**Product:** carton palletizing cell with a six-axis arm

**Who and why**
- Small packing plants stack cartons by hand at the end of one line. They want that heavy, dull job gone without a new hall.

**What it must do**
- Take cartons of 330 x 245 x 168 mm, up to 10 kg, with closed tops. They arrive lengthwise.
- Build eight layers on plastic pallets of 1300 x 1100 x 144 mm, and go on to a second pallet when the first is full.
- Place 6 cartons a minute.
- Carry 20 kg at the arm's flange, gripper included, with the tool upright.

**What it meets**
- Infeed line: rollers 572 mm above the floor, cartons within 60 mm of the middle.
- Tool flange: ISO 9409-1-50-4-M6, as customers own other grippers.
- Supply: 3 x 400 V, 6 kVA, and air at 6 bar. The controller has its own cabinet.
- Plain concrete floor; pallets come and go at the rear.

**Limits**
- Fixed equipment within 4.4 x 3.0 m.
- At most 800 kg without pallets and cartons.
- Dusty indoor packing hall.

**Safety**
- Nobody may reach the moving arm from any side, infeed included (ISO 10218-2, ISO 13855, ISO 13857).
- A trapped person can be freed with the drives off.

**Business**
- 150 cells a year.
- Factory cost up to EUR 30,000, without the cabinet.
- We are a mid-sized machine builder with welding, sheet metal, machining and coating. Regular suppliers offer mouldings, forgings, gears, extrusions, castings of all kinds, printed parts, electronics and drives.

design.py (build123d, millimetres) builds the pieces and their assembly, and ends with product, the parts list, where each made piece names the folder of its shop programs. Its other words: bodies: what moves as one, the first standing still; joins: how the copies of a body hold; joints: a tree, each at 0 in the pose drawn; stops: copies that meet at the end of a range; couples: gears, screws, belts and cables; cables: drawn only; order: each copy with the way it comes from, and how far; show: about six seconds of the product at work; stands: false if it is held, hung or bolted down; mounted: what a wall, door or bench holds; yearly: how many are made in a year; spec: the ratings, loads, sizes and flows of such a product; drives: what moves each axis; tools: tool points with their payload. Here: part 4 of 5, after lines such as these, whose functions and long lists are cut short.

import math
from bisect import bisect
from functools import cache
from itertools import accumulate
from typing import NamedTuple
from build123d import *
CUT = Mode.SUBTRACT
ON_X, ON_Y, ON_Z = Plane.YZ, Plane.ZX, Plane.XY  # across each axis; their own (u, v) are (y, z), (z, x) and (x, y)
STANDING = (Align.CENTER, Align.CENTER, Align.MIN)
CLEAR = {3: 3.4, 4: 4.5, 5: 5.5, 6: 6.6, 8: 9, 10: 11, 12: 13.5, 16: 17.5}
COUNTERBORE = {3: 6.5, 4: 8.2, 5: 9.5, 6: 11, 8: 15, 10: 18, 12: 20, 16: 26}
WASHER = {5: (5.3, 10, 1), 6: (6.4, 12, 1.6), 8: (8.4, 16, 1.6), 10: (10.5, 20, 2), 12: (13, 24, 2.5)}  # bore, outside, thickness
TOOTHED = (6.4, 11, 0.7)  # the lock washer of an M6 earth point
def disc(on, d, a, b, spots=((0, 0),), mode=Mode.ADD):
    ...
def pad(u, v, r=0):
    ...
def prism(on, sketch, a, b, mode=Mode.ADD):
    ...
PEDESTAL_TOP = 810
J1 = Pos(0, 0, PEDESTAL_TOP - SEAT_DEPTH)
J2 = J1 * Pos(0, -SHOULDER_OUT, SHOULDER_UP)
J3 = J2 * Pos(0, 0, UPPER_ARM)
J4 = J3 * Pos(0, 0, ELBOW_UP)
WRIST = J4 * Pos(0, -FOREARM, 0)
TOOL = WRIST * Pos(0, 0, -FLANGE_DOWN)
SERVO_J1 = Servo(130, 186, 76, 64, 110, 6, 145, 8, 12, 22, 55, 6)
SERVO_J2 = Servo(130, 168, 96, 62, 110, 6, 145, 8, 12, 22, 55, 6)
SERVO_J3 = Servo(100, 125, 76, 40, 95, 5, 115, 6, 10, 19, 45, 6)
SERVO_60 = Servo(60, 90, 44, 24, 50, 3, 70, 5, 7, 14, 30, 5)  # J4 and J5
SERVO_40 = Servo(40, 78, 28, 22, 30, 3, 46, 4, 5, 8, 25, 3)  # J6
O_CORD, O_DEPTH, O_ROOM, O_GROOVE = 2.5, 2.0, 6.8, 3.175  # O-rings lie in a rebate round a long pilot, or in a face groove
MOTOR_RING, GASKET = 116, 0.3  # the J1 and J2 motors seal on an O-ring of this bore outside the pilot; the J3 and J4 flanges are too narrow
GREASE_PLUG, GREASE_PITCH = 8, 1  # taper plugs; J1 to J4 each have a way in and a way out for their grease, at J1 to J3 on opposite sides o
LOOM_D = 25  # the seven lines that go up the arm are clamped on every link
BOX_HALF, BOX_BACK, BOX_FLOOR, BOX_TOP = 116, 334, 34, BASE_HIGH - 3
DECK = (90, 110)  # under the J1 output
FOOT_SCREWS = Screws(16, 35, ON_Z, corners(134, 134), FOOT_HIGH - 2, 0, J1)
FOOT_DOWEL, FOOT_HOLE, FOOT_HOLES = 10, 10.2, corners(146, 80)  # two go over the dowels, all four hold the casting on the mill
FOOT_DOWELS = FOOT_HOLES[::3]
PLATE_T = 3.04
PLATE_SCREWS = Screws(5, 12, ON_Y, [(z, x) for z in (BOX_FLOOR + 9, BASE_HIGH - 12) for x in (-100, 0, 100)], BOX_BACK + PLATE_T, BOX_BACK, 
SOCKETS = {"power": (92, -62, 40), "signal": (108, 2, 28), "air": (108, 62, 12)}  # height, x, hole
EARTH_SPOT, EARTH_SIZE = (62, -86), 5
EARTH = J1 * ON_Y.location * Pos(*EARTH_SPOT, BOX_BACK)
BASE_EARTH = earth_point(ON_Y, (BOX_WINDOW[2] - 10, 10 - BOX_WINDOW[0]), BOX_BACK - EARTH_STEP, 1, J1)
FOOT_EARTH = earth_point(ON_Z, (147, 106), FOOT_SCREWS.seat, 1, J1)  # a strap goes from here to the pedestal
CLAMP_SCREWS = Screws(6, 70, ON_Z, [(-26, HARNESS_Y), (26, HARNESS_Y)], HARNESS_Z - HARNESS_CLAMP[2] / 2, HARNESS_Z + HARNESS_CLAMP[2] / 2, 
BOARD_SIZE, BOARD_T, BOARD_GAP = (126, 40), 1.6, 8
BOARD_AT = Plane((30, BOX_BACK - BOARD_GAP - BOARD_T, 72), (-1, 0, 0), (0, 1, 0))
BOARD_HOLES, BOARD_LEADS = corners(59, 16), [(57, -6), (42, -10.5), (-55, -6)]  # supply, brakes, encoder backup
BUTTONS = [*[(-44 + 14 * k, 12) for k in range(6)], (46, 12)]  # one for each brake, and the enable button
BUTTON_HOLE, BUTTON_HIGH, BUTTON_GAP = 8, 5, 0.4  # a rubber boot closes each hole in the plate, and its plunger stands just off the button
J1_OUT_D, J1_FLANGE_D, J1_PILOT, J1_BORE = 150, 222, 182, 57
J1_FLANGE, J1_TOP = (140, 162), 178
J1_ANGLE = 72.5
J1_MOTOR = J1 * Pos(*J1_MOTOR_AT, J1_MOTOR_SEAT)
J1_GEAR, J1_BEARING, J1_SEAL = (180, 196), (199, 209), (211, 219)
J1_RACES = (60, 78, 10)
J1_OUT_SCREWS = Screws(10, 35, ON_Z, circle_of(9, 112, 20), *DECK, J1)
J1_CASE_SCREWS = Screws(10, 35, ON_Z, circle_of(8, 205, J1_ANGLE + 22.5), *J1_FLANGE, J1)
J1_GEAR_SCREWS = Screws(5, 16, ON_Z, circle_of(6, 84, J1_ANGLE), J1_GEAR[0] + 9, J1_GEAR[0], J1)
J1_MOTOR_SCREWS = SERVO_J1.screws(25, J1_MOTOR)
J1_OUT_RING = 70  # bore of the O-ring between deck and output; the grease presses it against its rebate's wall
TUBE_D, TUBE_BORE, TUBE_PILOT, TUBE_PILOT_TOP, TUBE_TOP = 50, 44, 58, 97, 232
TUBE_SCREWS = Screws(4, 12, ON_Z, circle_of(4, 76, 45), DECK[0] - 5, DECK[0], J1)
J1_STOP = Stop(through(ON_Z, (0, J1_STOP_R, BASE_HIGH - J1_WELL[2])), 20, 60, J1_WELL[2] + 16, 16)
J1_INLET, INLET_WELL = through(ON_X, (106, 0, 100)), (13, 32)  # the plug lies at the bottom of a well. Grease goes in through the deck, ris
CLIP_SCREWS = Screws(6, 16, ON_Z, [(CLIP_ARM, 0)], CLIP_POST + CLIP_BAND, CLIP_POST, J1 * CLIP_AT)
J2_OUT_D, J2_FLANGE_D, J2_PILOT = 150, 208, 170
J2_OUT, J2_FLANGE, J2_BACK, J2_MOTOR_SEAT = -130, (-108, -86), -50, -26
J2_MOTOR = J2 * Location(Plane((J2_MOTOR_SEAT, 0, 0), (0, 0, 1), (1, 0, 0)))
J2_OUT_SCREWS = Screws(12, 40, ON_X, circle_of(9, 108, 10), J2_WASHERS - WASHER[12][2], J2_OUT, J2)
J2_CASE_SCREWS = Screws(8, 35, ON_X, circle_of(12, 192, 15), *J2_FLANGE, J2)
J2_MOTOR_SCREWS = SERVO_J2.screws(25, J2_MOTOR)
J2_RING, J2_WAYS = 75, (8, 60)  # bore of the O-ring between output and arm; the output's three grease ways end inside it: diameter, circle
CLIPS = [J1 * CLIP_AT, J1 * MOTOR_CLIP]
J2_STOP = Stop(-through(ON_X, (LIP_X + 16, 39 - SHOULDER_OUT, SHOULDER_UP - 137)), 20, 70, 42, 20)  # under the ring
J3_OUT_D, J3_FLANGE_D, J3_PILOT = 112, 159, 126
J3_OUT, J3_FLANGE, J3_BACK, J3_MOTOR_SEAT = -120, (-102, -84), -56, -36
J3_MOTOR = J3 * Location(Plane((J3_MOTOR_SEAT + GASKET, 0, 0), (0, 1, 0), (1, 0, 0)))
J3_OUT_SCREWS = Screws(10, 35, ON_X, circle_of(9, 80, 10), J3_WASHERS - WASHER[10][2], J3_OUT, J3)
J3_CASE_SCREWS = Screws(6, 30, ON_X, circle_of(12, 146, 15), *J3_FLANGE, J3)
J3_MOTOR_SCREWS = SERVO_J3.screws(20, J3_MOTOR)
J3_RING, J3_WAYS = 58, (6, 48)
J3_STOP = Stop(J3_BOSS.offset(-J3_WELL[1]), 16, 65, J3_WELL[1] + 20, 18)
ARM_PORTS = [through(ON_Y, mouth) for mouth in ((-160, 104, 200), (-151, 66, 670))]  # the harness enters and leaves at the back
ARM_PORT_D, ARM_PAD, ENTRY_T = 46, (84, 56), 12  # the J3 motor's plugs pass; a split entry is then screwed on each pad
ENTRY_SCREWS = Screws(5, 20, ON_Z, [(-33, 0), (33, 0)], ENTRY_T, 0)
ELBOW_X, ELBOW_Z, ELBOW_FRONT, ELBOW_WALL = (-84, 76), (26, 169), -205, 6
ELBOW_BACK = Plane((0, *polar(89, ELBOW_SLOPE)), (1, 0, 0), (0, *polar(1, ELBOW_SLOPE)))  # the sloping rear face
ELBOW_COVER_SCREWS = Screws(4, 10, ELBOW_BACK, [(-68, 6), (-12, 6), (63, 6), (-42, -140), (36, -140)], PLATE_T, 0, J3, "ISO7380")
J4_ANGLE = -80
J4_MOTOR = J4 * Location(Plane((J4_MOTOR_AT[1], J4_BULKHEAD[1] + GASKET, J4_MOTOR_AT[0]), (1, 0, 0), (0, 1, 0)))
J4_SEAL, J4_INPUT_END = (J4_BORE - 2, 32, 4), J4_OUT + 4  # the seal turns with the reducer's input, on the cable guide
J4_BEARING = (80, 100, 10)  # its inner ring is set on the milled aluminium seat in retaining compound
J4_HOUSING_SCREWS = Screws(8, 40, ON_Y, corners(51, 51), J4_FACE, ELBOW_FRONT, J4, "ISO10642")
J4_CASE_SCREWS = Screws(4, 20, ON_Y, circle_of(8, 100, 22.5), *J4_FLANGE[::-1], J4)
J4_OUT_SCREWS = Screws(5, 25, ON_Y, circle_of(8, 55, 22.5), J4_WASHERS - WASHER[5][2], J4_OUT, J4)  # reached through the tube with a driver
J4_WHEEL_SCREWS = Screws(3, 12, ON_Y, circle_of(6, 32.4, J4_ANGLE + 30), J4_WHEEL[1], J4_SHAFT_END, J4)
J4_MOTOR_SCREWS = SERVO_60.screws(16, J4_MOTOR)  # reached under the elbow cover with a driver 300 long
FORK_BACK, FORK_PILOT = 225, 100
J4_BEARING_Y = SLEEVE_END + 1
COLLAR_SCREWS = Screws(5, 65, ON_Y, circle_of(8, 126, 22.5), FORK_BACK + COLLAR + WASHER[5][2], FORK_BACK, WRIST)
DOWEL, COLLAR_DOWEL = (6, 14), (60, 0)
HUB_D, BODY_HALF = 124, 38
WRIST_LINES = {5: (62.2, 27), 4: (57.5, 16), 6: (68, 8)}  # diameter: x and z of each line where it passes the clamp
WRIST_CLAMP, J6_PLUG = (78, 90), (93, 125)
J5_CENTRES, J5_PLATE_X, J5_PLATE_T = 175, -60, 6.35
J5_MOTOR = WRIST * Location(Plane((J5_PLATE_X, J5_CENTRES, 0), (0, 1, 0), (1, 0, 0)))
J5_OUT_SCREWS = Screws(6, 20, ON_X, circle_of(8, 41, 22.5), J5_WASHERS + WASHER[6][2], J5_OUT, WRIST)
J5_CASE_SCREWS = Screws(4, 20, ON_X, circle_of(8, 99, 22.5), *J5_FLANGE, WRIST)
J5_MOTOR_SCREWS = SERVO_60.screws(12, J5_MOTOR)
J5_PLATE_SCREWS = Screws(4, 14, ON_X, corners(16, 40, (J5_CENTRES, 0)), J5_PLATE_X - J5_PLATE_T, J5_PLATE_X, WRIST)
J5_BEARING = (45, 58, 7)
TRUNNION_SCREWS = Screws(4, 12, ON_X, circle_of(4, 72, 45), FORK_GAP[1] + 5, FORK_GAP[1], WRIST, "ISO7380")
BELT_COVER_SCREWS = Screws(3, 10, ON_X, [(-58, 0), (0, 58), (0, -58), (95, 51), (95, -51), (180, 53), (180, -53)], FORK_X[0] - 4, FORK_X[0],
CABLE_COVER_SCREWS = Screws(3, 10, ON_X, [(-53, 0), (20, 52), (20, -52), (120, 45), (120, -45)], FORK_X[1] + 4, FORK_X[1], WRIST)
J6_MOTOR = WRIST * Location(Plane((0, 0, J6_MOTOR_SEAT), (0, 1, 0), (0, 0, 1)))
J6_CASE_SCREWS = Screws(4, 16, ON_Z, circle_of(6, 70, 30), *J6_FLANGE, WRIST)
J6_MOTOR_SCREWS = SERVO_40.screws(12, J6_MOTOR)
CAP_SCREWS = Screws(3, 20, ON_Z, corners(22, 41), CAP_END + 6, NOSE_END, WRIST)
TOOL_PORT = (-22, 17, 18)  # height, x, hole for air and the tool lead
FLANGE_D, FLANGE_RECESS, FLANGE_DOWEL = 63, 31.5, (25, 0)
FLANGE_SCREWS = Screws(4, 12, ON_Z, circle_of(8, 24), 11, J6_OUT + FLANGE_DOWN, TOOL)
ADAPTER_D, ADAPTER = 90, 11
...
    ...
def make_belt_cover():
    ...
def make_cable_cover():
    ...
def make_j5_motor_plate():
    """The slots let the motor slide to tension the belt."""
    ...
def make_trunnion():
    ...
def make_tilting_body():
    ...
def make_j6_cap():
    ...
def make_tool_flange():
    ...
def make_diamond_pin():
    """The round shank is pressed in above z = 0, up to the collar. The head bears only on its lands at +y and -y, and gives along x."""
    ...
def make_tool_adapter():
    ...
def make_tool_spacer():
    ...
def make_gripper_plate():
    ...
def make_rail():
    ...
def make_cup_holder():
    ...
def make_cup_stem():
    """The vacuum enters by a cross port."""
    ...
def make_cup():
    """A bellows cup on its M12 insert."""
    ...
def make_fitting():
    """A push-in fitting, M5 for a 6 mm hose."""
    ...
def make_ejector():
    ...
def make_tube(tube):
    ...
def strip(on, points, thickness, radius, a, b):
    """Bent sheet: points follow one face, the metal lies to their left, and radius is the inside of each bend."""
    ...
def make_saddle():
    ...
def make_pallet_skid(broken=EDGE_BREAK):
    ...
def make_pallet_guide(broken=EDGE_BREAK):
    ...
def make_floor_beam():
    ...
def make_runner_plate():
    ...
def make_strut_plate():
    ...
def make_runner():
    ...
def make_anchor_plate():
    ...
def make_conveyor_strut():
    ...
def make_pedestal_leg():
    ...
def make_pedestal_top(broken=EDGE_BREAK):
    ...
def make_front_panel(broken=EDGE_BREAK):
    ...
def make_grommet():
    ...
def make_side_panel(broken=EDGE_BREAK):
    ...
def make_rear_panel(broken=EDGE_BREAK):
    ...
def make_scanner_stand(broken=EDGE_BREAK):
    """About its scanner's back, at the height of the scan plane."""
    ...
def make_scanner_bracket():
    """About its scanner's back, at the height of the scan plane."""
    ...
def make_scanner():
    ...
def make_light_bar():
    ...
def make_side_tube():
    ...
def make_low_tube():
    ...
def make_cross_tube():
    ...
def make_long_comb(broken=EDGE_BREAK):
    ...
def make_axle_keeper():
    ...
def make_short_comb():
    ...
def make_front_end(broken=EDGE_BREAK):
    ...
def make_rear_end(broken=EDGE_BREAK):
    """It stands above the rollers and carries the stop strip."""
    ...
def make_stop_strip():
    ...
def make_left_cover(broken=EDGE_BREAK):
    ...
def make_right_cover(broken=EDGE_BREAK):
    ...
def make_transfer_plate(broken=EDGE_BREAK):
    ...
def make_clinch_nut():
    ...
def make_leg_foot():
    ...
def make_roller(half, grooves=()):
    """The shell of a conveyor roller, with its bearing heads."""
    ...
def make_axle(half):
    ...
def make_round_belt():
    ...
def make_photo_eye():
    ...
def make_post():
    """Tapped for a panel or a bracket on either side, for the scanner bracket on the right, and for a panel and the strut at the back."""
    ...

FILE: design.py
def make_post_foot():
    long, wide, high = POST_FOOT
    with BuildPart() as part:
        prism(ON_Z, pad((-long / 2, long / 2), (-wide / 2, wide / 2), 5), 0, high)
        disc(ON_Z, ANCHOR_HOLE, 0, high, [(side * (long / 2 - 14), 0) for side in SIDES], CUT)
    return part.part


def make_post_cap():
    section = lambda inset: pad(*[(inset - size / 2, size / 2 - inset) for size in POST[:2]], 2 * POST.wall - inset)
    with BuildPart() as part:
        prism(ON_Z, section(0), 0, 5)
        prism(ON_Z, section(POST.wall - 0.02), -14, 0)
        prism(ON_Z, section(POST.wall + 2), -14, 2, CUT)
    return part.part


def make_post_stile():
    with BuildPart() as part:
        STILE.add()
        STILE_SCREWS.clear()
        disc(ON_X, COUNTERBORE[STILE_SCREWS.size], -BAR / 2, 0, STILE_SCREWS.spots, CUT)
    return part.part


@cache
def make_rear_post():
    """Tapped in front for a side panel on either side, and drilled through for a light barrier."""
    with BuildPart() as part:
        POST.add()
        disc(ON_Y, STILE_SCREWS.size, -POST.h, 0, [(PANEL_MID + z - REAR_POSTS[0].position.Z, side * BAR / 2) for z in PANEL_BOLTS for side in SIDES], CUT)
        BARRIER_SCREWS._replace(frame=BARRIERS[0]).clear(REAR_POSTS[0])
    return part.part


@cache
def make_rear_foot():
    (long, wide), high = REAR_FOOT, POST_FOOT[2]
    with BuildPart() as part:
        prism(ON_Z, pad((-long / 2, long / 2), (-wide / 2, wide / 2), 5), 0, high)
        disc(ON_Z, CLEAR[12], 0, high, [(side * (long / 2 - 18), 0) for side in SIDES], CUT)
    return part.part


def rails_of(kind):
    return [at * Location(Plane((PANEL_WIDE[kind] / 2, 0, side * (PANEL_HIGH - BAR) / 2), (0, 0, side), (1, 0, 0))) for at in PANELS[kind] for side in SIDES]


def make_mesh(kind):
    """Welded wire mesh, cut to the opening of its frame."""
    wide, half = PANEL_WIDE[kind], PANEL_HIGH / 2 - BAR
    uprights, levels = int((wide - 6 * BAR) // MESH[0]) + 1, PANEL_HIGH // MESH[1]
    with BuildPart() as part:
        disc(ON_Z, WIRE, -half, half, [(wide / 2 + (k - (uprights - 1) / 2) * MESH[0], BAR / 4) for k in range(uprights)])
        disc(ON_X, WIRE, BAR, wide - BAR, [(BAR / 4 - 0.8 * WIRE, z) for z in (*TWIN_WIRES, *[(k - (levels - 1) / 2) * MESH[1] for k in range(levels)])])
    return part.part


BRACKET_WIDE, BRACKET_R = 60, 6.5
BRACKET_SECTION = [tuple((GATE_WING * Pos(GATE_GAP + BAR + 2, 0, 0)).position)[:2], GATE_KNEE, (-POST.w / 2, POST.h / 2 - 2)]


def make_gate_bracket():
    with BuildPart() as part:
        strip(ON_Z, BRACKET_SECTION, FOOT_T, BRACKET_R, -BRACKET_WIDE / 2, BRACKET_WIDE / 2)
        BRACKET_SCREWS.clear()
    return part.part


def make_light_barrier():
    with BuildPart() as part:
        prism(ON_Y, pad((-36, 36), (-17, 17), 4), BARRIER_SCREWS.joint, BARRIER_SCREWS.joint + 22)
        disc(ON_Y, 5, BARRIER_SCREWS.joint, BARRIER_SCREWS.thread_end, BARRIER_SCREWS.spots, CUT)
    return part.part


def make_pallet():
    wide, long, high = PALLET
    with BuildPart() as part:
        prism(ON_Z, pad((-wide / 2, wide / 2), (-long / 2, long / 2), 40), 0, high)
        chamfer(part.faces().sort_by(Axis.Z)[0].edges(), 3)
        for side in SIDES:  # fork entries
            prism(ON_Y, pad((-20, high - PALLET_DECK), (side * wide / 4 - 180, side * wide / 4 + 180), 10), -long, long, CUT)
            prism(ON_X, pad((side * long / 4.3 - 190, side * long / 4.3 + 190), (25, high - PALLET_DECK - 2), 10), -wide, wide, CUT)
    return part.part


@cache
def make_carton():
    with BuildPart() as part:
        Box(*CARTON, align=STANDING)
        chamfer(part.edges(), 3)
    return part.part


def make_layer():
    """Three rows of four cartons and one row of three across, as one body"""
    wide, long, _ = CARTON
    front = -(3 * long + wide) / 2
    with BuildPart() as part:
        with Locations(*[((i - 1.5) * wide, front + (j + 0.5) * long) for i in range(4) for j in range(3)], *[Location(((i - 1) * long, -front - wide / 2, 0), (0, 0, 90)) for i in range(3)]):
            add(make_carton())
    return part.part


# ---------------------------------------------------------------- places of the small parts


def of_each(screws, frames):
    return [copy for frame in frames for copy in screws._replace(frame=frame).copies()]


def on_seat(frame, on, station, way=1):
    """The place of a part that stands on a plane's station and rises along its normal, or against it."""
    return frame * on.location * Location((0, 0, station), (90 - 90 * way, 0, 0))


def washers_of(screws, sizes=None):
    washer = make_ring(*(sizes or WASHER[screws.size]))
    return [on_seat(screws.frame, screws.on.shift_origin(screws.on.from_local_coords(spot)), screws.seat, screws.way) * washer for spot in screws.spots]


def clocking(spot, face, centre=(0, 0)):
    """The place of a diamond pin in a face of the tool: its lands lie across the line to what centres the piece."""
    return TOOL * Location(Plane((*spot, face), Vector(spot) - Vector(centre), (0, 0, 1)))


def on_plate(name, station):
    z, x, _ = SOCKETS[name]
    return J1 * ON_Y.location * Pos(z, x, station)


J1_ROTOR = J1_MOTOR * Rot(0, 0, J1_ANGLE)
J4_ROTOR = J4_MOTOR * Rot(0, 0, J4_ANGLE - 90)
J5_INPUT = J5_MOTOR * Pos(-J5_CENTRES, 0, 0)
FITTINGS = [at * on_seat(Pos(0, 0, STEM_PORT), ON_X, STEM_D / 2 - 2) for at in STEMS]
PULLEYS = [J5_MOTOR, J5_INPUT]
STOPS = {k: (frame * stop.on.location, stop) for k, frame, stop in ((1, J1, J1_STOP), (2, J1, J2_STOP), (3, J2, J3_STOP))}
GREASE_PLUGS = [frame * on.location for frame, planes in ((J1, [*J1_GREASE, J2_INLET]), (J2, ARM_OUTLETS), (J3, [J3_INLET, *J4_GREASE]), (J1, [J1_INLET])) for on in planes]
EARTH_POINTS = [*[BOND_SCREWS._replace(frame=half) for half in HALVES], BASE_EARTH, FOOT_EARTH, TOP_EARTH, RUNNER_EARTH, BEAM_EARTH]
ENTRIES = [J2 * on.location for on in ARM_PORTS]
CELL_SOCKET = ON_Y.location * Pos(*CELL_PORT, PEDESTAL_Y[1])

if __name__ == "__main__":
    runner, conveyor_strut, leg, side_panel, saddle = make_runner(), make_conveyor_strut(), make_pedestal_leg(), make_side_panel(), make_saddle()
    side_tube, cross_tube, long_comb, short_comb, leg_foot = make_side_tube(), make_cross_tube(), make_long_comb(), make_short_comb(), make_leg_foot()
    transfer_plate, round_belt, post, post_foot, post_cap = make_transfer_plate(), make_round_belt(), make_post(), make_post_foot(), make_post_cap()

    post_stile, gate_bracket, barrier = make_post_stile(), make_gate_bracket(), make_light_barrier()
    boot, entry, low_tube, dowel = make_button_boot(), make_loom_entry(), make_low_tube(), make_ring(0, *DOWEL)
    rail, pallet, layer, mesh = make_rail(), make_pallet(), make_layer(), {kind: make_mesh(kind) for kind in PANELS}
    assembly = Compound(children=[
        BEAM_AT * make_floor_beam(),  # Floor beam-1
        *[at * runner for at in RUNNERS],  # Runner
        *[at * make_anchor_plate() for at in ANCHORS],  # Anchor plate
        *[at * make_runner_plate() for at in RUNNER_ENDS],  # Runner plate
        *of_each(RUNNER_SCREWS, RUNNER_ENDS),  # Runner screw
        *[along_y(x, BEAM_FRONT - STRUT.length / 2, BEAM.h / 2) * make_tube(STRUT) for x in POST_XS],  # Post strut
        *[at * make_strut_plate() for at in STRUT_ENDS],  # Strut plate
        *of_each(STRUT_SCREWS, STRUT_ENDS),  # Strut screw
        *[at * conveyor_strut for at in CONVEYOR_STRUTS],  # Conveyor strut
        *[Location(Plane((side * SADDLE_X, BEAM_FRONT - SADDLE[1], BEAM.h + SADDLE[1]), (0, 1, 0), (-1, 0, 0))) * saddle for side in SIDES],  # Saddle
        *[Pos(x - side * SKID[0] / 2, SKID_FRONT, 0) * make_pallet_skid() for x, side in GUIDE_XS],  # Pallet skid
        *[Location((x, BEAM_BACK, GUIDE_HIGH / 2), (0, 90 + 90 * side, 0)) * make_pallet_guide() for x, side in GUIDE_XS],  # Pallet guide
        *[at * leg for at in LEGS],  # Pedestal leg
        J1 * make_pedestal_top(),  # Pedestal top-1
        Location() * make_front_panel(),  # Front panel-1
        ON_Y.location * Pos(*CELL_PORT, PEDESTAL_NOSE[0]) * make_grommet(),  # Grommet-1
        *[Pos(x, 0, 0) * side_panel for x in (-PEDESTAL_HALF, PEDESTAL_HALF - SKIN_T)],  # Side panel
        Pos(0, PEDESTAL_Y[1] - SKIN_T, 0) * make_rear_panel(),  # Rear panel-1
        *[copy for screws in (FRONT_PANEL_SCREWS, REAR_PANEL_SCREWS, *SIDE_PANEL_SCREWS) for copy in screws.copies()],  # Panel screw
        Pos(0, LIGHT_Y, PEDESTAL_TOP + SKIN_T) * make_light_bar(),  # Light bar-1
        *LIGHT_SCREWS.copies(),  # Light screw
        *[J1 * Pos(*spot, -15) * make_ring(0, FOOT_DOWEL, 30) for spot in FOOT_DOWELS],  # Foot dowel
        *FOOT_SCREWS.copies(),  # Foot screw

        J1 * make_base(),  # Base-1
        J1 * make_connector_plate(),  # Connector plate-1
        *PLATE_SCREWS.copies(),  # Plate screw
        on_plate("power", BOX_BACK + PLATE_T) * make_socket(SOCKETS["power"][2]),  # Power socket-1
        on_plate("power", BOX_BACK - 4) * make_socket_nut(SOCKETS["power"][2]),  # Power socket nut-1
        *[at * make_socket(SOCKETS["signal"][2]) for at in (on_plate("signal", BOX_BACK + PLATE_T), CELL_SOCKET)],  # Signal socket
        *[at * make_socket_nut(SOCKETS["signal"][2]) for at in (on_plate("signal", BOX_BACK - 4), CELL_SOCKET * Pos(0, 0, -SKIN_T - 4))],  # Signal socket nut
        on_plate("air", BOX_BACK + PLATE_T) * make_socket(SOCKETS["air"][2]),  # Air union-1
        on_plate("air", BOX_BACK - 4) * make_socket_nut(SOCKETS["air"][2]),  # Air union nut-1
        EARTH * Pos(0, 0, PLATE_T) * make_screw("ISO7380", EARTH_SIZE, 10),  # Earth screw-1
        EARTH * Pos(0, 0, -0.6) * make_ring(5.3, 10, 0.6),  # Earth washer-1
        EARTH * Pos(0, 0, -5.3) * make_nut(EARTH_SIZE, 8, 4.7),  # Earth nut-1
        J1 * BOARD_AT.location * make_board(),  # Brake board-1
        *[J1 * BOARD_AT.location * Pos(*spot, BOARD_T + BOARD_GAP) * boot for spot in BUTTONS],  # Button boot
        *[J1 * BOARD_AT.location * Pos(*spot, BOARD_T) * make_ring(3, 5.5, BOARD_GAP) for spot in BOARD_HOLES],  # Board spacer
        *[copy for outside in (False, True) for copy in board_screws(outside).copies()],  # Board screw
        J1 * make_cable_tube(),  # Cable tube-1
        *TUBE_SCREWS.copies(),  # Tube screw
        on_seat(J1, ON_Z, DECK[0] + O_DEPTH / 2) * make_o_ring(TUBE_PILOT),  # Deck O-ring-1
        on_seat(J1, ON_Z, DECK[1] - O_DEPTH / 2) * make_o_ring(J1_OUT_RING),  # Output O-ring-1
        *[on_seat(J1, ON_Z, end, way) * make_cable_bush(TUBE_BORE, TUBE_BORE - 3, 10) for end, way in ((TUBE_TOP, 1), (TUBE_SCREWS.seat, -1))],  # Tube bush
        J1 * make_harness_clamp(),  # Harness clamp-1
        *CLAMP_SCREWS.copies(),  # Clamp screw
        STOPS[1][0] * make_stop_pin(J1_STOP),  # J1 stop pin-1
        STOPS[1][0] * make_buffer(J1_STOP),  # J1 buffer-1

        J1 * make_j1_output(),  # J1 reducer output-1
        J1 * make_j1_case(),  # J1 reducer case-1
        J1 * make_j1_input(),  # J1 reducer input-1
        *J1_OUT_SCREWS.copies(),  # J1 output screw
        *J1_CASE_SCREWS.copies(),  # J1 case screw
        J1_WHEEL_AT * make_centre_gear(),  # Centre gear-1
        *J1_GEAR_SCREWS.copies(),  # Centre gear screw
        J1 * Pos(0, 0, J1_BEARING[0]) * make_race(J1_RACES, False),  # J1 bearing inner-1
        J1 * Pos(0, 0, J1_BEARING[0]) * make_race(J1_RACES, True),  # J1 bearing outer-1
        on_seat(J1, ON_Z, J1_SEAL[1], -1) * make_lip_seal(TUBE_D, 72, 8),  # J1 seal-1
        on_seat(J1, ON_Z, J1_FLANGE[1] + O_DEPTH / 2) * make_o_ring(J1_PILOT),  # J1 O-ring-1
        J1 * make_turret(),  # Turret-1
        J1_MOTOR * make_servo(SERVO_J1),  # J1 motor-1
        J1_ROTOR * make_rotor(SERVO_J1),  # J1 rotor-1
        J1_ROTOR * make_j1_pinion(),  # J1 pinion-1
        on_seat(J1_ROTOR, set_screw_at(SERVO_J1, J1_PINION_Z), 8) * make_screw("ISO4026", 6, 8),  # J1 set screw-1
        *[at * Pos(0, 0, -O_DEPTH / 2) * make_o_ring(MOTOR_RING) for at in (J1_MOTOR, J2_MOTOR)],  # Motor O-ring
        *[copy for screws in (J1_MOTOR_SCREWS, J2_MOTOR_SCREWS) for copy in screws.copies()],  # Main motor screw
        *[at * make_screw("ISO4026", GREASE_PLUG, 8) for at in GREASE_PLUGS],  # Grease plug
        *[at * make_loom_clip() for at in CLIPS],  # Loom clip
        *of_each(CLIP_SCREWS, CLIPS),  # Clip screw
        STOPS[2][0] * make_stop_pin(J2_STOP),  # J2 stop pin-1
        STOPS[2][0] * make_buffer(J2_STOP),  # J2 buffer-1

        J2 * make_j2_case(),  # J2 reducer case-1
        J2 * make_j2_output(),  # J2 reducer output-1
        J2_MOTOR * make_input(SERVO_J2, 40, -85, -18),  # J2 reducer input-1
        on_seat(J2, ON_X, J2_FLANGE[1] + O_DEPTH / 2) * make_o_ring(J2_PILOT),  # J2 O-ring-1
        *J2_CASE_SCREWS.copies(),  # J2 case screw
        *J2_OUT_SCREWS.copies(),  # J2 output screw
        *washers_of(J2_OUT_SCREWS),  # J2 washer
        J2_MOTOR * make_servo(SERVO_J2),  # J2 motor-1
        J2_MOTOR * make_rotor(SERVO_J2),  # J2 rotor-1
        J2 * make_upper_arm(),  # Upper arm-1
        on_seat(J2, ON_X, J2_OUT - O_DEPTH / 2) * make_o_ring(J2_RING),  # J2 output O-ring-1
        on_seat(J3, ON_X, J3_OUT - O_DEPTH / 2) * make_o_ring(J3_RING),  # J3 output O-ring-1
        *[at * entry for at in ENTRIES],  # Arm bush
        *of_each(ENTRY_SCREWS, ENTRIES),  # Entry screw
        STOPS[3][0] * make_stop_pin(J3_STOP),  # J3 stop pin-1
        STOPS[3][0] * make_buffer(J3_STOP),  # J3 buffer-1

        J3 * make_j3_case(),  # J3 reducer case-1
        J3 * make_j3_output(),  # J3 reducer output-1
        J3_MOTOR * make_input(SERVO_J3, 34, -66, -12),  # J3 reducer input-1
        on_seat(J3, ON_X, J3_FLANGE[1] + O_DEPTH / 2) * make_o_ring(J3_PILOT),  # J3 O-ring-1
        *J3_CASE_SCREWS.copies(),  # J3 case screw
        *J3_OUT_SCREWS.copies(),  # J3 output screw
        *washers_of(J3_OUT_SCREWS),  # J3 washer
        J3_MOTOR * make_gasket(SERVO_J3),  # J3 gasket-1
        J3_MOTOR * make_servo(SERVO_J3),  # J3 motor-1
        J3_MOTOR * make_rotor(SERVO_J3),  # J3 rotor-1
        *J3_MOTOR_SCREWS.copies(),  # J3 motor screw
        J3 * make_elbow_housing(),  # Elbow housing-1
        J3 * ELBOW_BACK.location * make_elbow_cover(),  # Elbow cover-1
        *ELBOW_COVER_SCREWS.copies(),  # Elbow cover screw
        J3 * ELBOW_BACK.location * make_elbow_clamp(),  # Elbow clamp-1

        J4 * make_cable_guide(),  # Cable guide-1
        J4 * make_j4_housing(),  # J4 housing-1
        *J4_HOUSING_SCREWS.copies(),  # J4 housing screw
        on_seat(J4, ON_Y, ELBOW_FRONT - O_DEPTH / 2) * make_j4_o_ring(),  # J4 O-ring-1
        J4_MOTOR * make_gasket(SERVO_60),  # J4 gasket-1
        on_seat(J4, ON_Y, J4_INPUT_END) * make_lip_seal(*J4_SEAL),  # J4 seal-1
        J4 * make_j4_case(),  # J4 reducer case-1
        J4 * make_j4_output(),  # J4 reducer output-1
        J4 * make_j4_input(),  # J4 reducer input-1
        *J4_CASE_SCREWS.copies(),  # J4 case screw
        *J4_OUT_SCREWS.copies(),  # J4 output screw
        *washers_of(J4_OUT_SCREWS),  # J4 washer
        J4_WHEEL_AT * make_j4_wheel(),  # J4 wheel-1
        *J4_WHEEL_SCREWS.copies(),  # J4 wheel screw
        *[at * make_servo(SERVO_60) for at in (J4_MOTOR, J5_MOTOR)],  # Wrist motor
        *[at * make_rotor(SERVO_60) for at in (J4_ROTOR, J5_MOTOR)],  # Wrist rotor
        J4_ROTOR * make_j4_pinion(),  # J4 pinion-1
        on_seat(J4_ROTOR, set_screw_at(SERVO_60, J4_PINION_Z), 6) * make_screw("ISO4026", 5, 6),  # J4 set screw-1
        *J4_MOTOR_SCREWS.copies(),  # J4 motor screw
        J4 * make_forearm_tube(),  # Forearm tube-1
        on_seat(J4, ON_Y, J4_BEARING_Y) * make_race(J4_BEARING, False),  # J4 bearing inner-1
        on_seat(J4, ON_Y, J4_BEARING_Y) * make_race(J4_BEARING, True),  # J4 bearing outer-1
        *COLLAR_SCREWS.copies(),  # Collar screw
        *washers_of(COLLAR_SCREWS),  # Collar washer
        WRIST * ON_Y.location * Pos(*COLLAR_DOWEL, FORK_BACK - 7) * dowel,  # Collar dowel-1

        WRIST * make_wrist_fork(),  # Wrist fork-1
        WRIST * make_j5_case(),  # J5 reducer case-1
        WRIST * make_j5_output(),  # J5 reducer output-1
        J5_INPUT * make_j5_input(),  # J5 reducer input-1
        *J5_CASE_SCREWS.copies(),  # J5 case screw
        *J5_OUT_SCREWS.copies(),  # J5 output screw
        *washers_of(J5_OUT_SCREWS),  # J5 washer
        J5_MOTOR * make_pulley(True),  # Pulley-1
        J5_INPUT * make_pulley(False),  # Plain pulley-1
        *[on_seat(at, PULLEY_SCREW, 5) * make_screw("ISO4026", 4, 5) for at in PULLEYS],  # Pulley set screw
        WRIST * make_timing_belt(),  # Timing belt-1
        WRIST * make_j5_motor_plate(),  # J5 motor plate-1
        *J5_MOTOR_SCREWS.copies(),  # J5 motor screw
        *J5_PLATE_SCREWS.copies(),  # J5 plate screw
        WRIST * make_trunnion(),  # Trunnion-1
        *TRUNNION_SCREWS.copies(),  # Trunnion screw
        on_seat(WRIST, ON_X, BODY_HALF, -1) * make_race(J5_BEARING, False),  # J5 bearing inner-1
        on_seat(WRIST, ON_X, BODY_HALF, -1) * make_race(J5_BEARING, True),  # J5 bearing outer-1
        WRIST * make_belt_cover(),  # Belt cover-1
        WRIST * make_cable_cover(),  # Cable cover-1
        WRIST * make_wrist_clamp(),  # Wrist clamp-1
        WRIST * ON_Y.location * Pos(*WRIST_LINES[5][::-1], J6_PLUG[0]) * make_ring(0, 10, J6_PLUG[1] - J6_PLUG[0]),  # J6 plug-1
        *[copy for screws in (BELT_COVER_SCREWS, CABLE_COVER_SCREWS) for copy in screws.copies()],  # Wrist cover screw

        WRIST * make_tilting_body(),  # Tilting body-1
        WRIST * ON_Y.location * Pos(*TOOL_PORT[:2], HUB_D / 2 - 1.5) * make_cable_bush(TOOL_PORT[2], TOOL_PORT[2] - 3, 13, -0.1),  # Tool bush-1
        WRIST * make_j6_case(),  # J6 gearbox case-1
        WRIST * make_j6_output(),  # J6 gearbox output-1
        J6_MOTOR * make_input(SERVO_40, 18, -36, -5),  # J6 gearbox input-1
        *J6_CASE_SCREWS.copies(),  # J6 case screw
        J6_MOTOR * make_servo(SERVO_40),  # J6 motor-1
        J6_MOTOR * make_rotor(SERVO_40),  # J6 rotor-1
        *J6_MOTOR_SCREWS.copies(),  # J6 motor screw
        WRIST * make_j6_cap(),  # J6 cap-1
        *CAP_SCREWS.copies(),  # Cap screw
        TOOL * make_tool_flange(),  # Tool flange-1
        *FLANGE_SCREWS.copies(),  # Flange screw

        clocking(FLANGE_DOWEL, 0) * make_diamond_pin(),  # Tool dowel-1
        *[at * make_diamond_pin() for at in (clocking(SPACER_DOWEL, -ADAPTER), clocking(PLATE_DOWELS[0], -SPACER, PLATE_DOWELS[1]))],  # Spacer dowel
        TOOL * Pos(*PLATE_DOWELS[1], -SPACER - 6) * dowel,  # Plate dowel-1
        TOOL * make_tool_adapter(),  # Tool adapter-1
        *ADAPTER_SCREWS.copies(),  # Adapter screw
        TOOL * make_tool_spacer(),  # Tool spacer-1
        *SPACER_SCREWS.copies(),  # Spacer screw
        TOOL * make_gripper_plate(),  # Gripper plate-1
        *GRIP_SCREWS.copies(),  # Gripper screw
        *[TOOL * Location((0, 0, HOLDER_LEVEL), (0, 0, turn)) * Pos(CUP_X, 0, 0) * rail for turn in (180, 0)],  # Rail
        *RAIL_SCREWS.copies(),  # Rail screw
        *washers_of(RAIL_SCREWS, RAIL_WASHER),  # Rail washer
        *[at * make_cup_holder() for at in HOLDERS],  # Cup holder
        *of_each(HOLDER_SCREWS, HOLDERS),  # Holder screw
        *[at * make_cup_stem() for at in STEMS],  # Cup stem
        *[at * Pos(0, 0, -STEM) * make_cup() for at in STEMS],  # Cup
        *[at * make_fitting() for at in FITTINGS],  # Fitting
        TOOL * make_ejector(),  # Ejector-1
        *EJECTOR_SCREWS.copies(),  # Ejector screw

        *[half * SIDE_TUBE_AT * side_tube for half in HALVES],  # Side tube
        CONVEYOR * LEAD_PORTS[1].location * make_cable_bush(LEAD_HOLE, LEAD_HOLE - 6, 5),  # Lead bush-1
        *[copy for screws in EARTH_POINTS for copy in screws.copies()],  # Bond screw
        *[washer for screws in EARTH_POINTS for washer in washers_of(screws, TOOTHED)],  # Bond washer
        *[at * low_tube for at in LOW_TUBES],  # Low tube
        *LOW_SCREWS.copies(),  # Tie screw
        *washers_of(LOW_SCREWS),  # Tie washer
        *[at * cross_tube for at in CROSS_TUBES],  # Cross tube

        *[at * Pos(0, 0, FOOT_T + CONVEYOR_LEG.length / 2) * make_tube(CONVEYOR_LEG) for at in CONVEYOR_FEET],  # Conveyor leg
        *[at * leg_foot for at in CONVEYOR_FEET],  # Leg foot
        *of_each(LEG_FOOT_SCREWS, CONVEYOR_FEET),  # Leg screw
        *[half * long_comb for half in HALVES],  # Long comb
        *[half * short_comb for half in HALVES],  # Short comb
        CONVEYOR * make_front_end(),  # Front end-1
        CONVEYOR * make_rear_end(),  # Rear end-1
        CONVEYOR * make_stop_strip(),  # Stop strip-1
        *STRIP_SCREWS.copies(),  # Strip screw
        HALVES[0] * make_left_cover(),  # Left cover-1
        HALVES[1] * make_right_cover(),  # Right cover-1
        *of_each(COVER_SCREWS, HALVES),  # Cover screw
        *[half * transfer_plate for half in HALVES],  # Transfer plate
        *of_each(TRANSFER_SCREWS, HALVES),  # Transfer screw
        *[on_seat(half * Pos(x, 0, z), ON_Y, PLATE_T - CONVEYOR_END) * make_clinch_nut() for half in HALVES for z, x in TRANSFER_SCREWS.spots],  # Clinch nut
        ROLLER_PLACES[0] * make_roller(ROLLER_HALF, GROOVES),  # Motor roller-1
        ROLLER_PLACES[0] * make_axle(ROLLER_HALF),  # Motor axle-1
        *[at * make_axle_keeper() for at in KEEPERS],  # Axle keeper
        *of_each(KEEPER_SCREWS, KEEPERS),  # Keeper screw
        *[at * make_roller(ROLLER_HALF, GROOVES) for at in ROLLER_PLACES[1:]],  # Roller
        *[at * make_axle(ROLLER_HALF) for at in ROLLER_PLACES[1:]],  # Roller axle
        *[at * make_roller(SHORT_HALF) for at in SHORT_PLACES],  # Short roller
        *[at * make_axle(SHORT_HALF) for at in SHORT_PLACES],  # Short axle
        *[at * round_belt for at in ROUND_BELTS],  # Round belt
        *[at * make_photo_eye() for at in EYES],  # Photo-eye
        *of_each(EYE_SCREWS, EYES),  # Eye screw

        *[at * post for at in POSTS],  # Post
        *[Pos(x, FENCE_Y, 0) * post_foot for x in POST_XS],  # Post foot
        *[at * Pos(0, 0, POST.length / 2) * post_cap for at in POSTS + REAR_POSTS],  # Post cap
        *[at * post_stile for at in BOLTED_STILES],  # Post stile
        *[at * end * make_tube(STILE) for end in (NEAR_STILE, FAR_STILE["gate"]) for at in PANELS["gate"]],  # Gate stile
        *[at * make_rear_post() for at in REAR_POSTS],  # Rear post
        *[at * make_tube(FENCE_RAILS["front"]) for at in rails_of("front")],  # Front rail
        *[at * make_tube(FENCE_RAILS["gate"]) for at in rails_of("gate")],  # Gate rail
        *[at * make_tube(FENCE_RAILS["side"]) for at in rails_of("side")],  # Side rail
        *[at * mesh["front"] for at in PANELS["front"]],  # Front mesh
        *[at * mesh["gate"] for at in PANELS["gate"]],  # Gate mesh
        *[at * mesh["side"] for at in PANELS["side"]],  # Side mesh
        *[Pos(at.position.X, at.position.Y, 0) * make_rear_foot() for at in REAR_POSTS],  # Rear foot
        *of_each(STILE_SCREWS, BOLTED_STILES),  # Stile screw
        *[at * gate_bracket for at in BRACKETS],  # Gate bracket
        *of_each(BRACKET_SCREWS, BRACKETS),  # Bracket screw
        *[at * barrier for at in BARRIERS],  # Light barrier
        *of_each(BARRIER_SCREWS, BARRIERS),  # Barrier screw
        *[at * make_scanner_stand() for at in STANDS],  # Scanner stand
        LANE_SCANNER * make_scanner_bracket(),  # Scanner bracket-1
        *POST_SCREWS.copies(),  # Post screw
        *[at * make_scanner() for at in SCANNERS],  # Safety scanner
        *of_each(SCANNER_SCREWS, SCANNERS),  # Scanner screw

        *[Pos(side * PALLET_X, PALLET_Y, FOOT_T) * pallet for side in SIDES],  # Pallet
        *[at * layer for at in LAYER_PLACES[0]],  # Brown layer
        *[at * layer for at in LAYER_PLACES[1]],  # White layer
        *[at * make_carton() for at in (TOOL * Pos(0, 0, CUP_LIP - CARTON[2]), WAITING_CARTON)],  # Carton
    ])


# ---------------------------------------------------------------- the product

RED, BLACK, WHITE, BLUE, DARK_RED, MOTOR_GREY = "#c8161d paint", "#17181a paint", "#efefec paint", "#1646b4 paint", "#8c1a1c paint", "#33373c paint"
IRON, CAST_ALU, ALU, MILD, S355, GEAR_STEEL = "ductile iron", "aluminium A356", "aluminium 6061-T6", "mild steel S235", "structural steel S355", "alloy steel 42CrMo4"

MADE = {
    (IRON, BLACK): ["Base"],
    (IRON, RED): ["Turret"],
    (CAST_ALU, RED): ["Upper arm", "Elbow housing", "J4 housing", "Forearm tube", "Wrist fork", "Tilting body"],
    (ALU, RED): ["Elbow cover"],
    ("PA12", RED): ["Belt cover", "Cable cover", "J6 cap"],
    (GEAR_STEEL, "blackened steel"): ["Centre gear", "J1 pinion", "J4 wheel", "J4 pinion"],
    ("steel C45", "zinc steel"): ["Cable tube", "Trunnion", "Tool flange"],
    ("steel C45", "blackened steel"): ["Cable guide"],
    (MILD, "zinc steel"): ["J5 motor plate", "Axle keeper"],
    ("FR4", "green plastic"): ["Brake board"],
    (ALU, "aluminium"): ["Tool adapter", "Tool spacer", "Gripper plate"],
    (ALU, BLUE): ["Rail", "Cup holder", "Cup stem"],
    (MILD, BLACK): ["Connector plate", "Floor beam", "Runner", "Anchor plate", "Runner plate", "Post strut", "Strut plate", "Conveyor strut", "Saddle", "Pallet skid", "Pallet guide", "Pedestal leg", "Post stile", "Gate stile", "Front rail", "Gate rail", "Gate bracket", "Scanner stand", "Scanner bracket"],
    (S355, BLACK): ["Side rail"],
    (MILD, WHITE): ["Pedestal top", "Front panel", "Side panel", "Rear panel", "Side tube", "Low tube", "Cross tube", "Conveyor leg", "Leg foot", "Long comb", "Short comb", "Front end", "Rear end"],
    (MILD, DARK_RED): ["Left cover", "Right cover", "Post", "Post foot", "Rear post", "Rear foot"],
    (MILD, "#9a8570 paint"): ["Transfer plate"],
    ("PTFE", "#efefec plastic"): ["Stop strip"],
}

# Screws, by name: one set of them, and how many there are in all. Those of the arm and the gripper are of grade 12.9 and, but for the earth screws, are set in threadlocker;
# the grease plugs and the J4 motor's screws are set in thread sealant, the J4 reducer's flange and pilot in flange sealant, and the five covers are bedded in silicone. No compound is drawn or listed
SCREWS = {
    "Panel screw": (FRONT_PANEL_SCREWS, 18), "Light screw": (LIGHT_SCREWS, 2), "Foot screw": (FOOT_SCREWS, 4), "Plate screw": (PLATE_SCREWS, 6),
    "Board screw": (board_screws(True), 8), "Tube screw": (TUBE_SCREWS, 4), "J1 output screw": (J1_OUT_SCREWS, 9), "J1 case screw": (J1_CASE_SCREWS, 8),
    "Centre gear screw": (J1_GEAR_SCREWS, 6), "Main motor screw": (J1_MOTOR_SCREWS, 8), "J2 case screw": (J2_CASE_SCREWS, 12), "J2 output screw": (J2_OUT_SCREWS, 9),
    "J3 case screw": (J3_CASE_SCREWS, 12), "J3 output screw": (J3_OUT_SCREWS, 9), "J3 motor screw": (J3_MOTOR_SCREWS, 4), "Elbow cover screw": (ELBOW_COVER_SCREWS, 5),
    "J4 housing screw": (J4_HOUSING_SCREWS, 4), "J4 case screw": (J4_CASE_SCREWS, 8), "J4 output screw": (J4_OUT_SCREWS, 8), "J4 wheel screw": (J4_WHEEL_SCREWS, 6),
    "J4 motor screw": (J4_MOTOR_SCREWS, 4), "Collar screw": (COLLAR_SCREWS, 8), "J5 case screw": (J5_CASE_SCREWS, 8), "J5 output screw": (J5_OUT_SCREWS, 8),
    "J5 motor screw": (J5_MOTOR_SCREWS, 4), "J5 plate screw": (J5_PLATE_SCREWS, 4), "Trunnion screw": (TRUNNION_SCREWS, 4), "Wrist cover screw": (BELT_COVER_SCREWS, 12),
    "J6 case screw": (J6_CASE_SCREWS, 6), "J6 motor screw": (J6_MOTOR_SCREWS, 4), "Cap screw": (CAP_SCREWS, 4), "Flange screw": (FLANGE_SCREWS, 8),
    "Adapter screw": (ADAPTER_SCREWS, 4), "Spacer screw": (SPACER_SCREWS, 4), "Gripper screw": (GRIP_SCREWS, 4), "Rail screw": (RAIL_SCREWS, 4), "Holder screw": (HOLDER_SCREWS, 8),
    "Ejector screw": (EJECTOR_SCREWS, 2), "Leg screw": (LEG_FOOT_SCREWS, 8), "Cover screw": (COVER_SCREWS, 6), "Transfer screw": (TRANSFER_SCREWS, 4),
    "Eye screw": (EYE_SCREWS, 6), "Stile screw": (STILE_SCREWS, 16), "Bracket screw": (BRACKET_SCREWS, 8), "Barrier screw": (BARRIER_SCREWS, 4),
    "Runner screw": (RUNNER_SCREWS, 8), "Strut screw": (STRUT_SCREWS, 8), "Scanner screw": (SCANNER_SCREWS, 12), "Post screw": (POST_SCREWS, 2), "Clip screw": (CLIP_SCREWS, 2), "Entry screw": (ENTRY_SCREWS, 4),
    "Keeper screw": (KEEPER_SCREWS, 4), "Tie screw": (LOW_SCREWS, 3), "Bond screw": (BOND_SCREWS, len(EARTH_POINTS)), "Clamp screw": (CLAMP_SCREWS, 2), "Strip screw": (STRIP_SCREWS, 3),
}


def thread(d, pitch, a, b, male=False):
    return {"male": male, "d": d, "pitch": pitch, "from": [0, 0, a], "to": [0, 0, b]}


def unit(name, parts, finish="steel", material="steel"):
    """A bought unit. parts: each of its pieces with its grams and its threads."""
    return {piece: {"bought": name, "finish": finish, "material": material, "grams": grams, **({"threads": threads} if threads else {})} for piece, (grams, *threads) in parts.items()}


def servo(name, case, rotor, grams):
    return {**unit(name, {case: (0.75 * grams,)}, MOTOR_GREY), **unit(name, {rotor: (0.25 * grams,)})}


def socket(name, piece, hole, grams):
    return unit(name, {piece: (grams, thread(hole - 0.2, 1.5, 0, -21, True))}, material="zinc") | unit(f"lock nut M{hole}x1.5", {f"{piece} nut": (grams / 10, thread(hole - 0.2, 1.5, 0, 4))}, material="brass")


def rubber(name, piece, grams, *threads):
    return unit(name, {piece: (grams, *threads)}, "black rubber", "rubber NBR")


def stop_parts(k, stop):
    pin = unit(f"unhardened stainless pin ISO 2338 A2, {stop.d} m6 x {stop.length}", {f"J{k} stop pin": (round(stop.d**2 * stop.length / 162),)}, material="stainless steel 304")
    return pin | unit(f"polyurethane sleeve {stop.d - 0.5} x {stop.d + 6} x {stop.sleeve}", {f"J{k} buffer": (stop.sleeve / 4,)}, "black rubber", "TPU")


BOUGHT = {
    **{name: {"bought": f"{screws.kind} M{screws.size}x{screws.length}"} for name, (screws, _) in SCREWS.items()},
    "J1 set screw": {"bought": "ISO4026 M6x8"}, "J4 set screw": {"bought": "ISO4026 M5x6"}, "Pulley set screw": {"bought": "ISO4026 M4x5"},
    "Earth screw": {"bought": "ISO7380 M5x10"}, "Earth nut": {"bought": "ISO4032 M5"}, "Clinch nut": {"bought": "CLINCH M5"},
    **{f"{name} washer": {"bought": f"ISO7089 M{size}"} for name, size in (("J2", 12), ("J3", 10), ("J4", 5), ("J5", 6), ("Collar", 5), ("Tie", 5))},
    "Foot dowel": {"bought": "ISO2338 10x30"}, **{f"{name} dowel": {"bought": "ISO2338 6x14"} for name in ("Collar", "Plate")},
    **{f"{name} dowel": {"bought": "hardened diamond locating pin, shank 6 p6 x 7, collar 8 x 1.5, head 6 g6 x 5.5", "finish": "steel", "material": "steel", "grams": 3} for name in ("Tool", "Spacer")},
    **unit("heavy washer DIN 7349, 5.3 x 15 x 2", {"Rail washer": (2.4,)}, "zinc steel"),
    **unit("taper plug DIN 906 M8 x 1", {"Grease plug": (2.5, thread(GREASE_PLUG, GREASE_PITCH, 0, -8, True))}, "zinc steel"),
    **{name: {"bought": f"ORING {bore}x{O_CORD}"} for name, bore in (("J1 O-ring", J1_PILOT), ("J2 O-ring", J2_PILOT), ("J3 O-ring", J3_PILOT), ("Motor O-ring", MOTOR_RING), ("J2 output O-ring", J2_RING), ("J3 output O-ring", J3_RING), ("Deck O-ring", TUBE_PILOT), ("Output O-ring", J1_OUT_RING))},
    **servo("AC servo motor 2 kW 400 V 6.4 Nm, 3000 rpm, 130 frame, 24 V brake, absolute encoder", "J1 motor", "J1 rotor", 11500),
    **servo("AC servo motor 3 kW 400 V 9.5 Nm, 3000 rpm, 130 frame, 24 V brake, absolute encoder", "J2 motor", "J2 rotor", 12500),
    **servo("AC servo motor 1.5 kW 400 V 4.8 Nm, 3000 rpm (5000 at most), 100 frame, 24 V brake, absolute encoder", "J3 motor", "J3 rotor", 5600),
    **servo("AC servo motor 400 W 230 V 1.27 Nm, 3000 rpm (6000 at most), 60 frame, 24 V brake, absolute encoder", "Wrist motor", "Wrist rotor", 1500),
    **servo("AC servo motor 100 W 230 V 0.32 Nm, 3000 rpm (6000 at most), 40 frame, 24 V brake, absolute encoder, flying lead", "J6 motor", "J6 rotor", 650),
    **unit("hollow cycloidal reducer 50C, 32.54:1, 490 Nm, with main bearings", {"J1 reducer case": (6200,), "J1 reducer output": (7400, *J1_OUT_SCREWS.threads()), "J1 reducer input": (1000, *J1_GEAR_SCREWS.threads())}),
    **unit("cycloidal reducer 100N, 141:1, 1000 Nm, with main bearings", {"J2 reducer case": (4400,), "J2 reducer output": (8100, *J2_OUT_SCREWS.threads()), "J2 reducer input": (500,)}),
    **unit("cycloidal reducer 42N, 126:1, 412 Nm, with main bearings", {"J3 reducer case": (2100,), "J3 reducer output": (3900, *J3_OUT_SCREWS.threads()), "J3 reducer input": (300,)}),
    **unit("sealed hollow strain wave reducer 25, 80:1, 82 Nm, with crossed roller bearing", {"J4 reducer case": (850,), "J4 reducer output": (950, *J4_OUT_SCREWS.threads()), "J4 reducer input": (250, *J4_WHEEL_SCREWS.threads())}),
    **unit("sealed flat strain wave reducer 25, 80:1, 82 Nm, with crossed roller bearing", {"J5 reducer case": (800,), "J5 reducer output": (500, *J5_OUT_SCREWS.threads()), "J5 reducer input": (200,)}),
    **unit("sealed strain wave gearbox 17, 100:1, 31 Nm, with crossed roller bearing", {"J6 gearbox case": (480, *J6_MOTOR_SCREWS.threads(WRIST)), "J6 gearbox output": (280, *FLANGE_SCREWS.threads(WRIST)), "J6 gearbox input": (40,)}),
    **unit("ball bearing 6812 C3, 60 x 78 x 10", {"J1 bearing inner": (50,), "J1 bearing outer": (55,)}),
    **unit("ball bearing 6816-2RS C3, 80 x 100 x 10", {"J4 bearing inner": (72,), "J4 bearing outer": (78,)}),
    **unit("ball bearing 6809-2RS C3, 45 x 58 x 7", {"J5 bearing inner": (19,), "J5 bearing outer": (21,)}),
    **rubber("NBR lip seal 50 x 72 x 8", "J1 seal", 25), **rubber("NBR lip seal 24 x 32 x 4", "J4 seal", 3), **rubber("O-ring 122 x 2.5", "J4 O-ring", 2.4),
    **{name: piece for k, (_, stop) in STOPS.items() for name, piece in stop_parts(k, stop).items()},
    **{name: piece for pulley, kind, grams in (("Pulley", "flanged", 28), ("Plain pulley", "unflanged", 25)) for name, piece in unit(f"{kind} timing pulley HTD 5M, 20 teeth, bore 14 with keyway and M4 thread", {pulley: (grams, thread(4, 0.7, 0, 6) | {"from": PULLEY_SCREW.origin, "to": PULLEY_SCREW.offset(6).origin})}, "aluminium", "aluminium").items()},
    **unit("toothed lock washer DIN 6797 A5.3", {"Earth washer": (0.2,)}, "zinc steel"),
    **unit("toothed lock washer DIN 6797 A6.4", {"Bond washer": (0.3,)}, "zinc steel"),
    **{name: piece for k, motor in ((3, SERVO_J3), (4, SERVO_60)) for name, piece in unit(f"flange gasket for a {motor.frame} frame servo, NBR-coated steel {GASKET}", {f"J{k} gasket": (motor.frame / 25,)}, "blackened steel").items()},
    **unit("split clamp DIN 3015-1, group 5, with a slit rubber insert for five lines", {"Harness clamp": (85,)}, "black plastic", "PA6"),
    **rubber("grommet 25 for a hole of 30", "Grommet", 4),
    **{name: piece for kind, hole in (("Tube", TUBE_BORE), ("Tool", TOOL_PORT[2]), ("Lead", LEAD_HOLE)) for name, piece in rubber(f"slit cable grommet for a hole of {hole}", f"{kind} bush", hole / 8).items()},
    **unit(f"split cable entry with gasket and strain relief, for a hole of {ARM_PORT_D} and a loom of {LOOM_D}", {"Arm bush": (48,)}, "black plastic", "PA6"),
    **unit(f"rubber-lined P-clip {LOOM_D} x 16", {"Loom clip": (18,)}, "zinc steel"),
    **rubber("slit multi-cable grommet, five lines of 4 to 7", "Elbow clamp", 9), **rubber("slit multi-cable grommet, three lines of 4 to 6", "Wrist clamp", 8),
    **unit("keyed in-line plug and socket for a 5 mm hybrid servo cable", {"J6 plug": (6,)}, "black plastic", "PA6"),
    **rubber(f"sealing boot with plunger for a push button, for a hole of {BUTTON_HOLE}", "Button boot", 0.4),
    **rubber("timing belt HTD 450-5M-9", "Timing belt", 16),
    **socket("circular power socket, 28 poles, 600 V 25 A", "Power socket", SOCKETS["power"][2], 140),
    **socket("circular signal socket, 37 poles, 60 V 5 A", "Signal socket", SOCKETS["signal"][2], 60),
    **socket("bulkhead union for 6 mm air tube", "Air union", SOCKETS["air"][2], 15),
    **unit("spacer M3 x 8, tapped through", {"Board spacer": (1.2, thread(3, 0.5, 0, BOARD_GAP))}, "brass", "brass"),
    **rubber("bellows suction cup 86 mm, NBR, with M12 insert", "Cup", 90, thread(12, 1.75, 0, -STEM_STUD - 1)),
    **unit("push-in fitting M5 for 6 mm tube", {"Fitting": (6, thread(5, 0.8, 0, -4, True))}, "chrome", "brass"),
    **unit("multi-stage vacuum ejector 6 bar, with 24 V 2 W valve and vacuum switch", {"Ejector": (650, *EJECTOR_SCREWS.threads())}, "aluminium", "aluminium"),
    **unit("motor roller 50 x 536 with two grooves, 24 V 35 W, 0.25 m/s, 3 Nm", {"Motor roller": (1400,), "Motor axle": (850,)}, "zinc steel"),
    **unit("conveyor roller 50 x 536 with two grooves, ball bearings", {"Roller": (1200,), "Roller axle": (750,)}, "zinc steel"),
    **unit("conveyor roller 50 x 120, ball bearings", {"Short roller": (400,), "Short axle": (180,)}, "zinc steel"),
    **unit("round polyurethane belt 5 x 285, fitted with 10 % of stretch", {"Round belt": (7,)}, "green plastic", "TPU"),
    **unit("diffuse photo-eye 24 V 1 W", {"Photo-eye": (25,)}, "black plastic", "ABS"),
    **unit("safety light barrier 24 V 2 W, sender or receiver", {"Light barrier": (90, *BARRIER_SCREWS.threads())}, "#b8bcc2 plastic", "ABS"),
    **unit("safety laser scanner 24 V 7 W, type 3, 275 degrees, 5.5 m protective field", {"Safety scanner": (1150, *SCANNER_SCREWS.threads())}, "#e8b90c plastic", "aluminium"),
    **unit("LED status bar 24 V 5 W", {"Light bar": (160,)}, "#55f01e plastic", "PC"),
    **unit("tube cap 50 x 40", {"Post cap": (12,)}, "#3a1012 plastic", "LDPE"),
    **{name: piece for kind, grams in (("front", 1545), ("gate", 600), ("side", 3250)) for name, piece in unit(f"welded wire mesh 110 x 100 x 3, cut to {PANEL_WIDE[kind] - 2 * BAR} x {PANEL_HIGH - 2 * BAR}", {f"{kind.capitalize()} mesh": (grams,)}, BLACK, MILD).items()},
    "Pallet": {"bought": "plastic pallet 1300 x 1100 x 144", "finish": "#1552d8 plastic", "material": "HDPE", "grams": 18000, "prop": True},
    "Brown layer": {"bought": "layer of 15 full cartons", "finish": "#dcb884 paint", "material": "card", "grams": 150000, "prop": True},
    "White layer": {"bought": "layer of 15 full cartons", "finish": "#dedee2 paint", "material": "card", "grams": 150000, "prop": True},
    "Carton": {"bought": "full carton 330 x 245 x 168", "finish": "#dedee2 paint", "material": "card", "grams": 10000, "prop": True},
}


def copies(name, *numbers):
    """Copies by number; without numbers, all the screws of that name."""
    return [f"{name}-{k}" for k in numbers or range(1, SCREWS[name][1] + 1)]


def first(*names):
    return [copy for name in names for copy in (copies(name) if name in SCREWS else [f"{name}-1"])]


def upto(name, last, start=1):
    return copies(name, *range(start, last + 1))


LONG_ROLLERS = [("Motor roller-1", "Motor axle-1"), *[(f"Roller-{k}", f"Roller axle-{k}") for k in range(1, ROLLERS)]]

BODIES = {
    "frame": first("Floor beam"),
    "turret": [*first("Turret", "J1 reducer case", "J1 case screw", "J1 bearing outer", "J1 seal", "J1 O-ring", "J1 motor", "Main motor screw", "J2 stop pin", "J2 buffer", "J2 reducer case", "J2 O-ring", "J2 case screw", "J2 motor", "Clip screw"), *upto("Loom clip", 2), *upto("Motor O-ring", 2), *upto("Grease plug", 3)],
    "j1 gear": first("J1 reducer input", "Centre gear", "Centre gear screw", "J1 bearing inner"),
    "j1 rotor": first("J1 rotor", "J1 pinion", "J1 set screw"),
    "j2 rotor": first("J2 rotor", "J2 reducer input"),
    "upper arm": [*first("Upper arm", "J2 reducer output", "J2 output screw", "J3 reducer output", "J3 output screw", "J3 stop pin", "J3 buffer", "Entry screw", "J2 output O-ring", "J3 output O-ring"), *upto("Grease plug", 5, 4), *upto("J2 washer", 9), *upto("J3 washer", 9), *upto("Arm bush", 2)],
    "elbow": [*first("Elbow housing", "J3 reducer case", "J3 O-ring", "J3 case screw", "J3 motor", "J3 gasket", "J3 motor screw", "Elbow cover", "Elbow cover screw", "Elbow clamp", "Cable guide", "J4 housing", "J4 housing screw", "J4 O-ring", "J4 bearing outer", "J4 reducer case", "J4 case screw", "Wrist motor", "J4 gasket", "J4 motor screw"), *upto("Grease plug", 8, 6)],
    "j3 rotor": first("J3 rotor", "J3 reducer input"),
    "j4 gear": first("J4 reducer input", "J4 wheel", "J4 wheel screw", "J4 seal"),
    "j4 rotor": first("Wrist rotor", "J4 pinion", "J4 set screw"),
    "forearm": [*first("Forearm tube", "J4 reducer output", "J4 output screw", "J4 bearing inner", "Collar screw", "Collar dowel", "Wrist fork", "J5 reducer case", "J5 case screw", "Timing belt", "J5 motor plate", "J5 motor screw", "J5 plate screw", "Trunnion", "Trunnion screw", "J5 bearing inner", "Belt cover", "Cable cover", "Wrist cover screw", "Wrist clamp", "J6 plug"), "Wrist motor-2", *upto("J4 washer", 8), *upto("Collar washer", 8)],
    "j5 rotor": ["Wrist rotor-2", "Pulley-1", "Pulley set screw-1"],
    "j5 pulley": ["J5 reducer input-1", "Plain pulley-1", "Pulley set screw-2"],
    "hand": upto("J5 washer", 8) + first("Tilting body", "Tool bush", "J5 reducer output", "J5 output screw", "J5 bearing outer", "J6 gearbox case", "J6 case screw", "J6 motor", "J6 motor screw", "J6 cap", "Cap screw"),
    "j6 rotor": first("J6 rotor", "J6 gearbox input"),
    "tool": [*first("Tool flange", "J6 gearbox output", "Flange screw", "Tool dowel", "Tool adapter", "Adapter screw", "Tool spacer", "Spacer screw", "Plate dowel", "Gripper plate", "Gripper screw", "Rail screw", "Holder screw", "Ejector", "Ejector screw", "Carton"), *upto("Rail", 2), *upto("Spacer dowel", 2), *[copy for name in ("Rail washer", "Cup holder", "Cup stem", "Cup", "Fitting") for copy in upto(name, 4)]],
    **{f"roller {k}": [shell] for k, (shell, _) in enumerate(LONG_ROLLERS)},
    **{f"short roller {k}": [f"Short roller-{k}"] for k in (1, 2)},
    "carton": ["Carton-2"],
}

UP, DOWN, LEFT, RIGHT, FRONT, BACK = (0, 0, 1), (0, 0, -1), (-1, 0, 0), (1, 0, 0), (0, -1, 0), (0, 1, 0)


def hinge(name, on, moves, at, axis, reach=None):
    return {"name": name, "type": "hinge", "on": on, "moves": moves, "at": at.position, "axis": axis, **({"range": reach} if reach else {})}


FEED_END = CARTON_SHORT / math.cos(math.radians(SKEW))
ROLLER_JOINTS = ["conveyor", *[f"roller {k}" for k in range(1, ROLLERS)]]
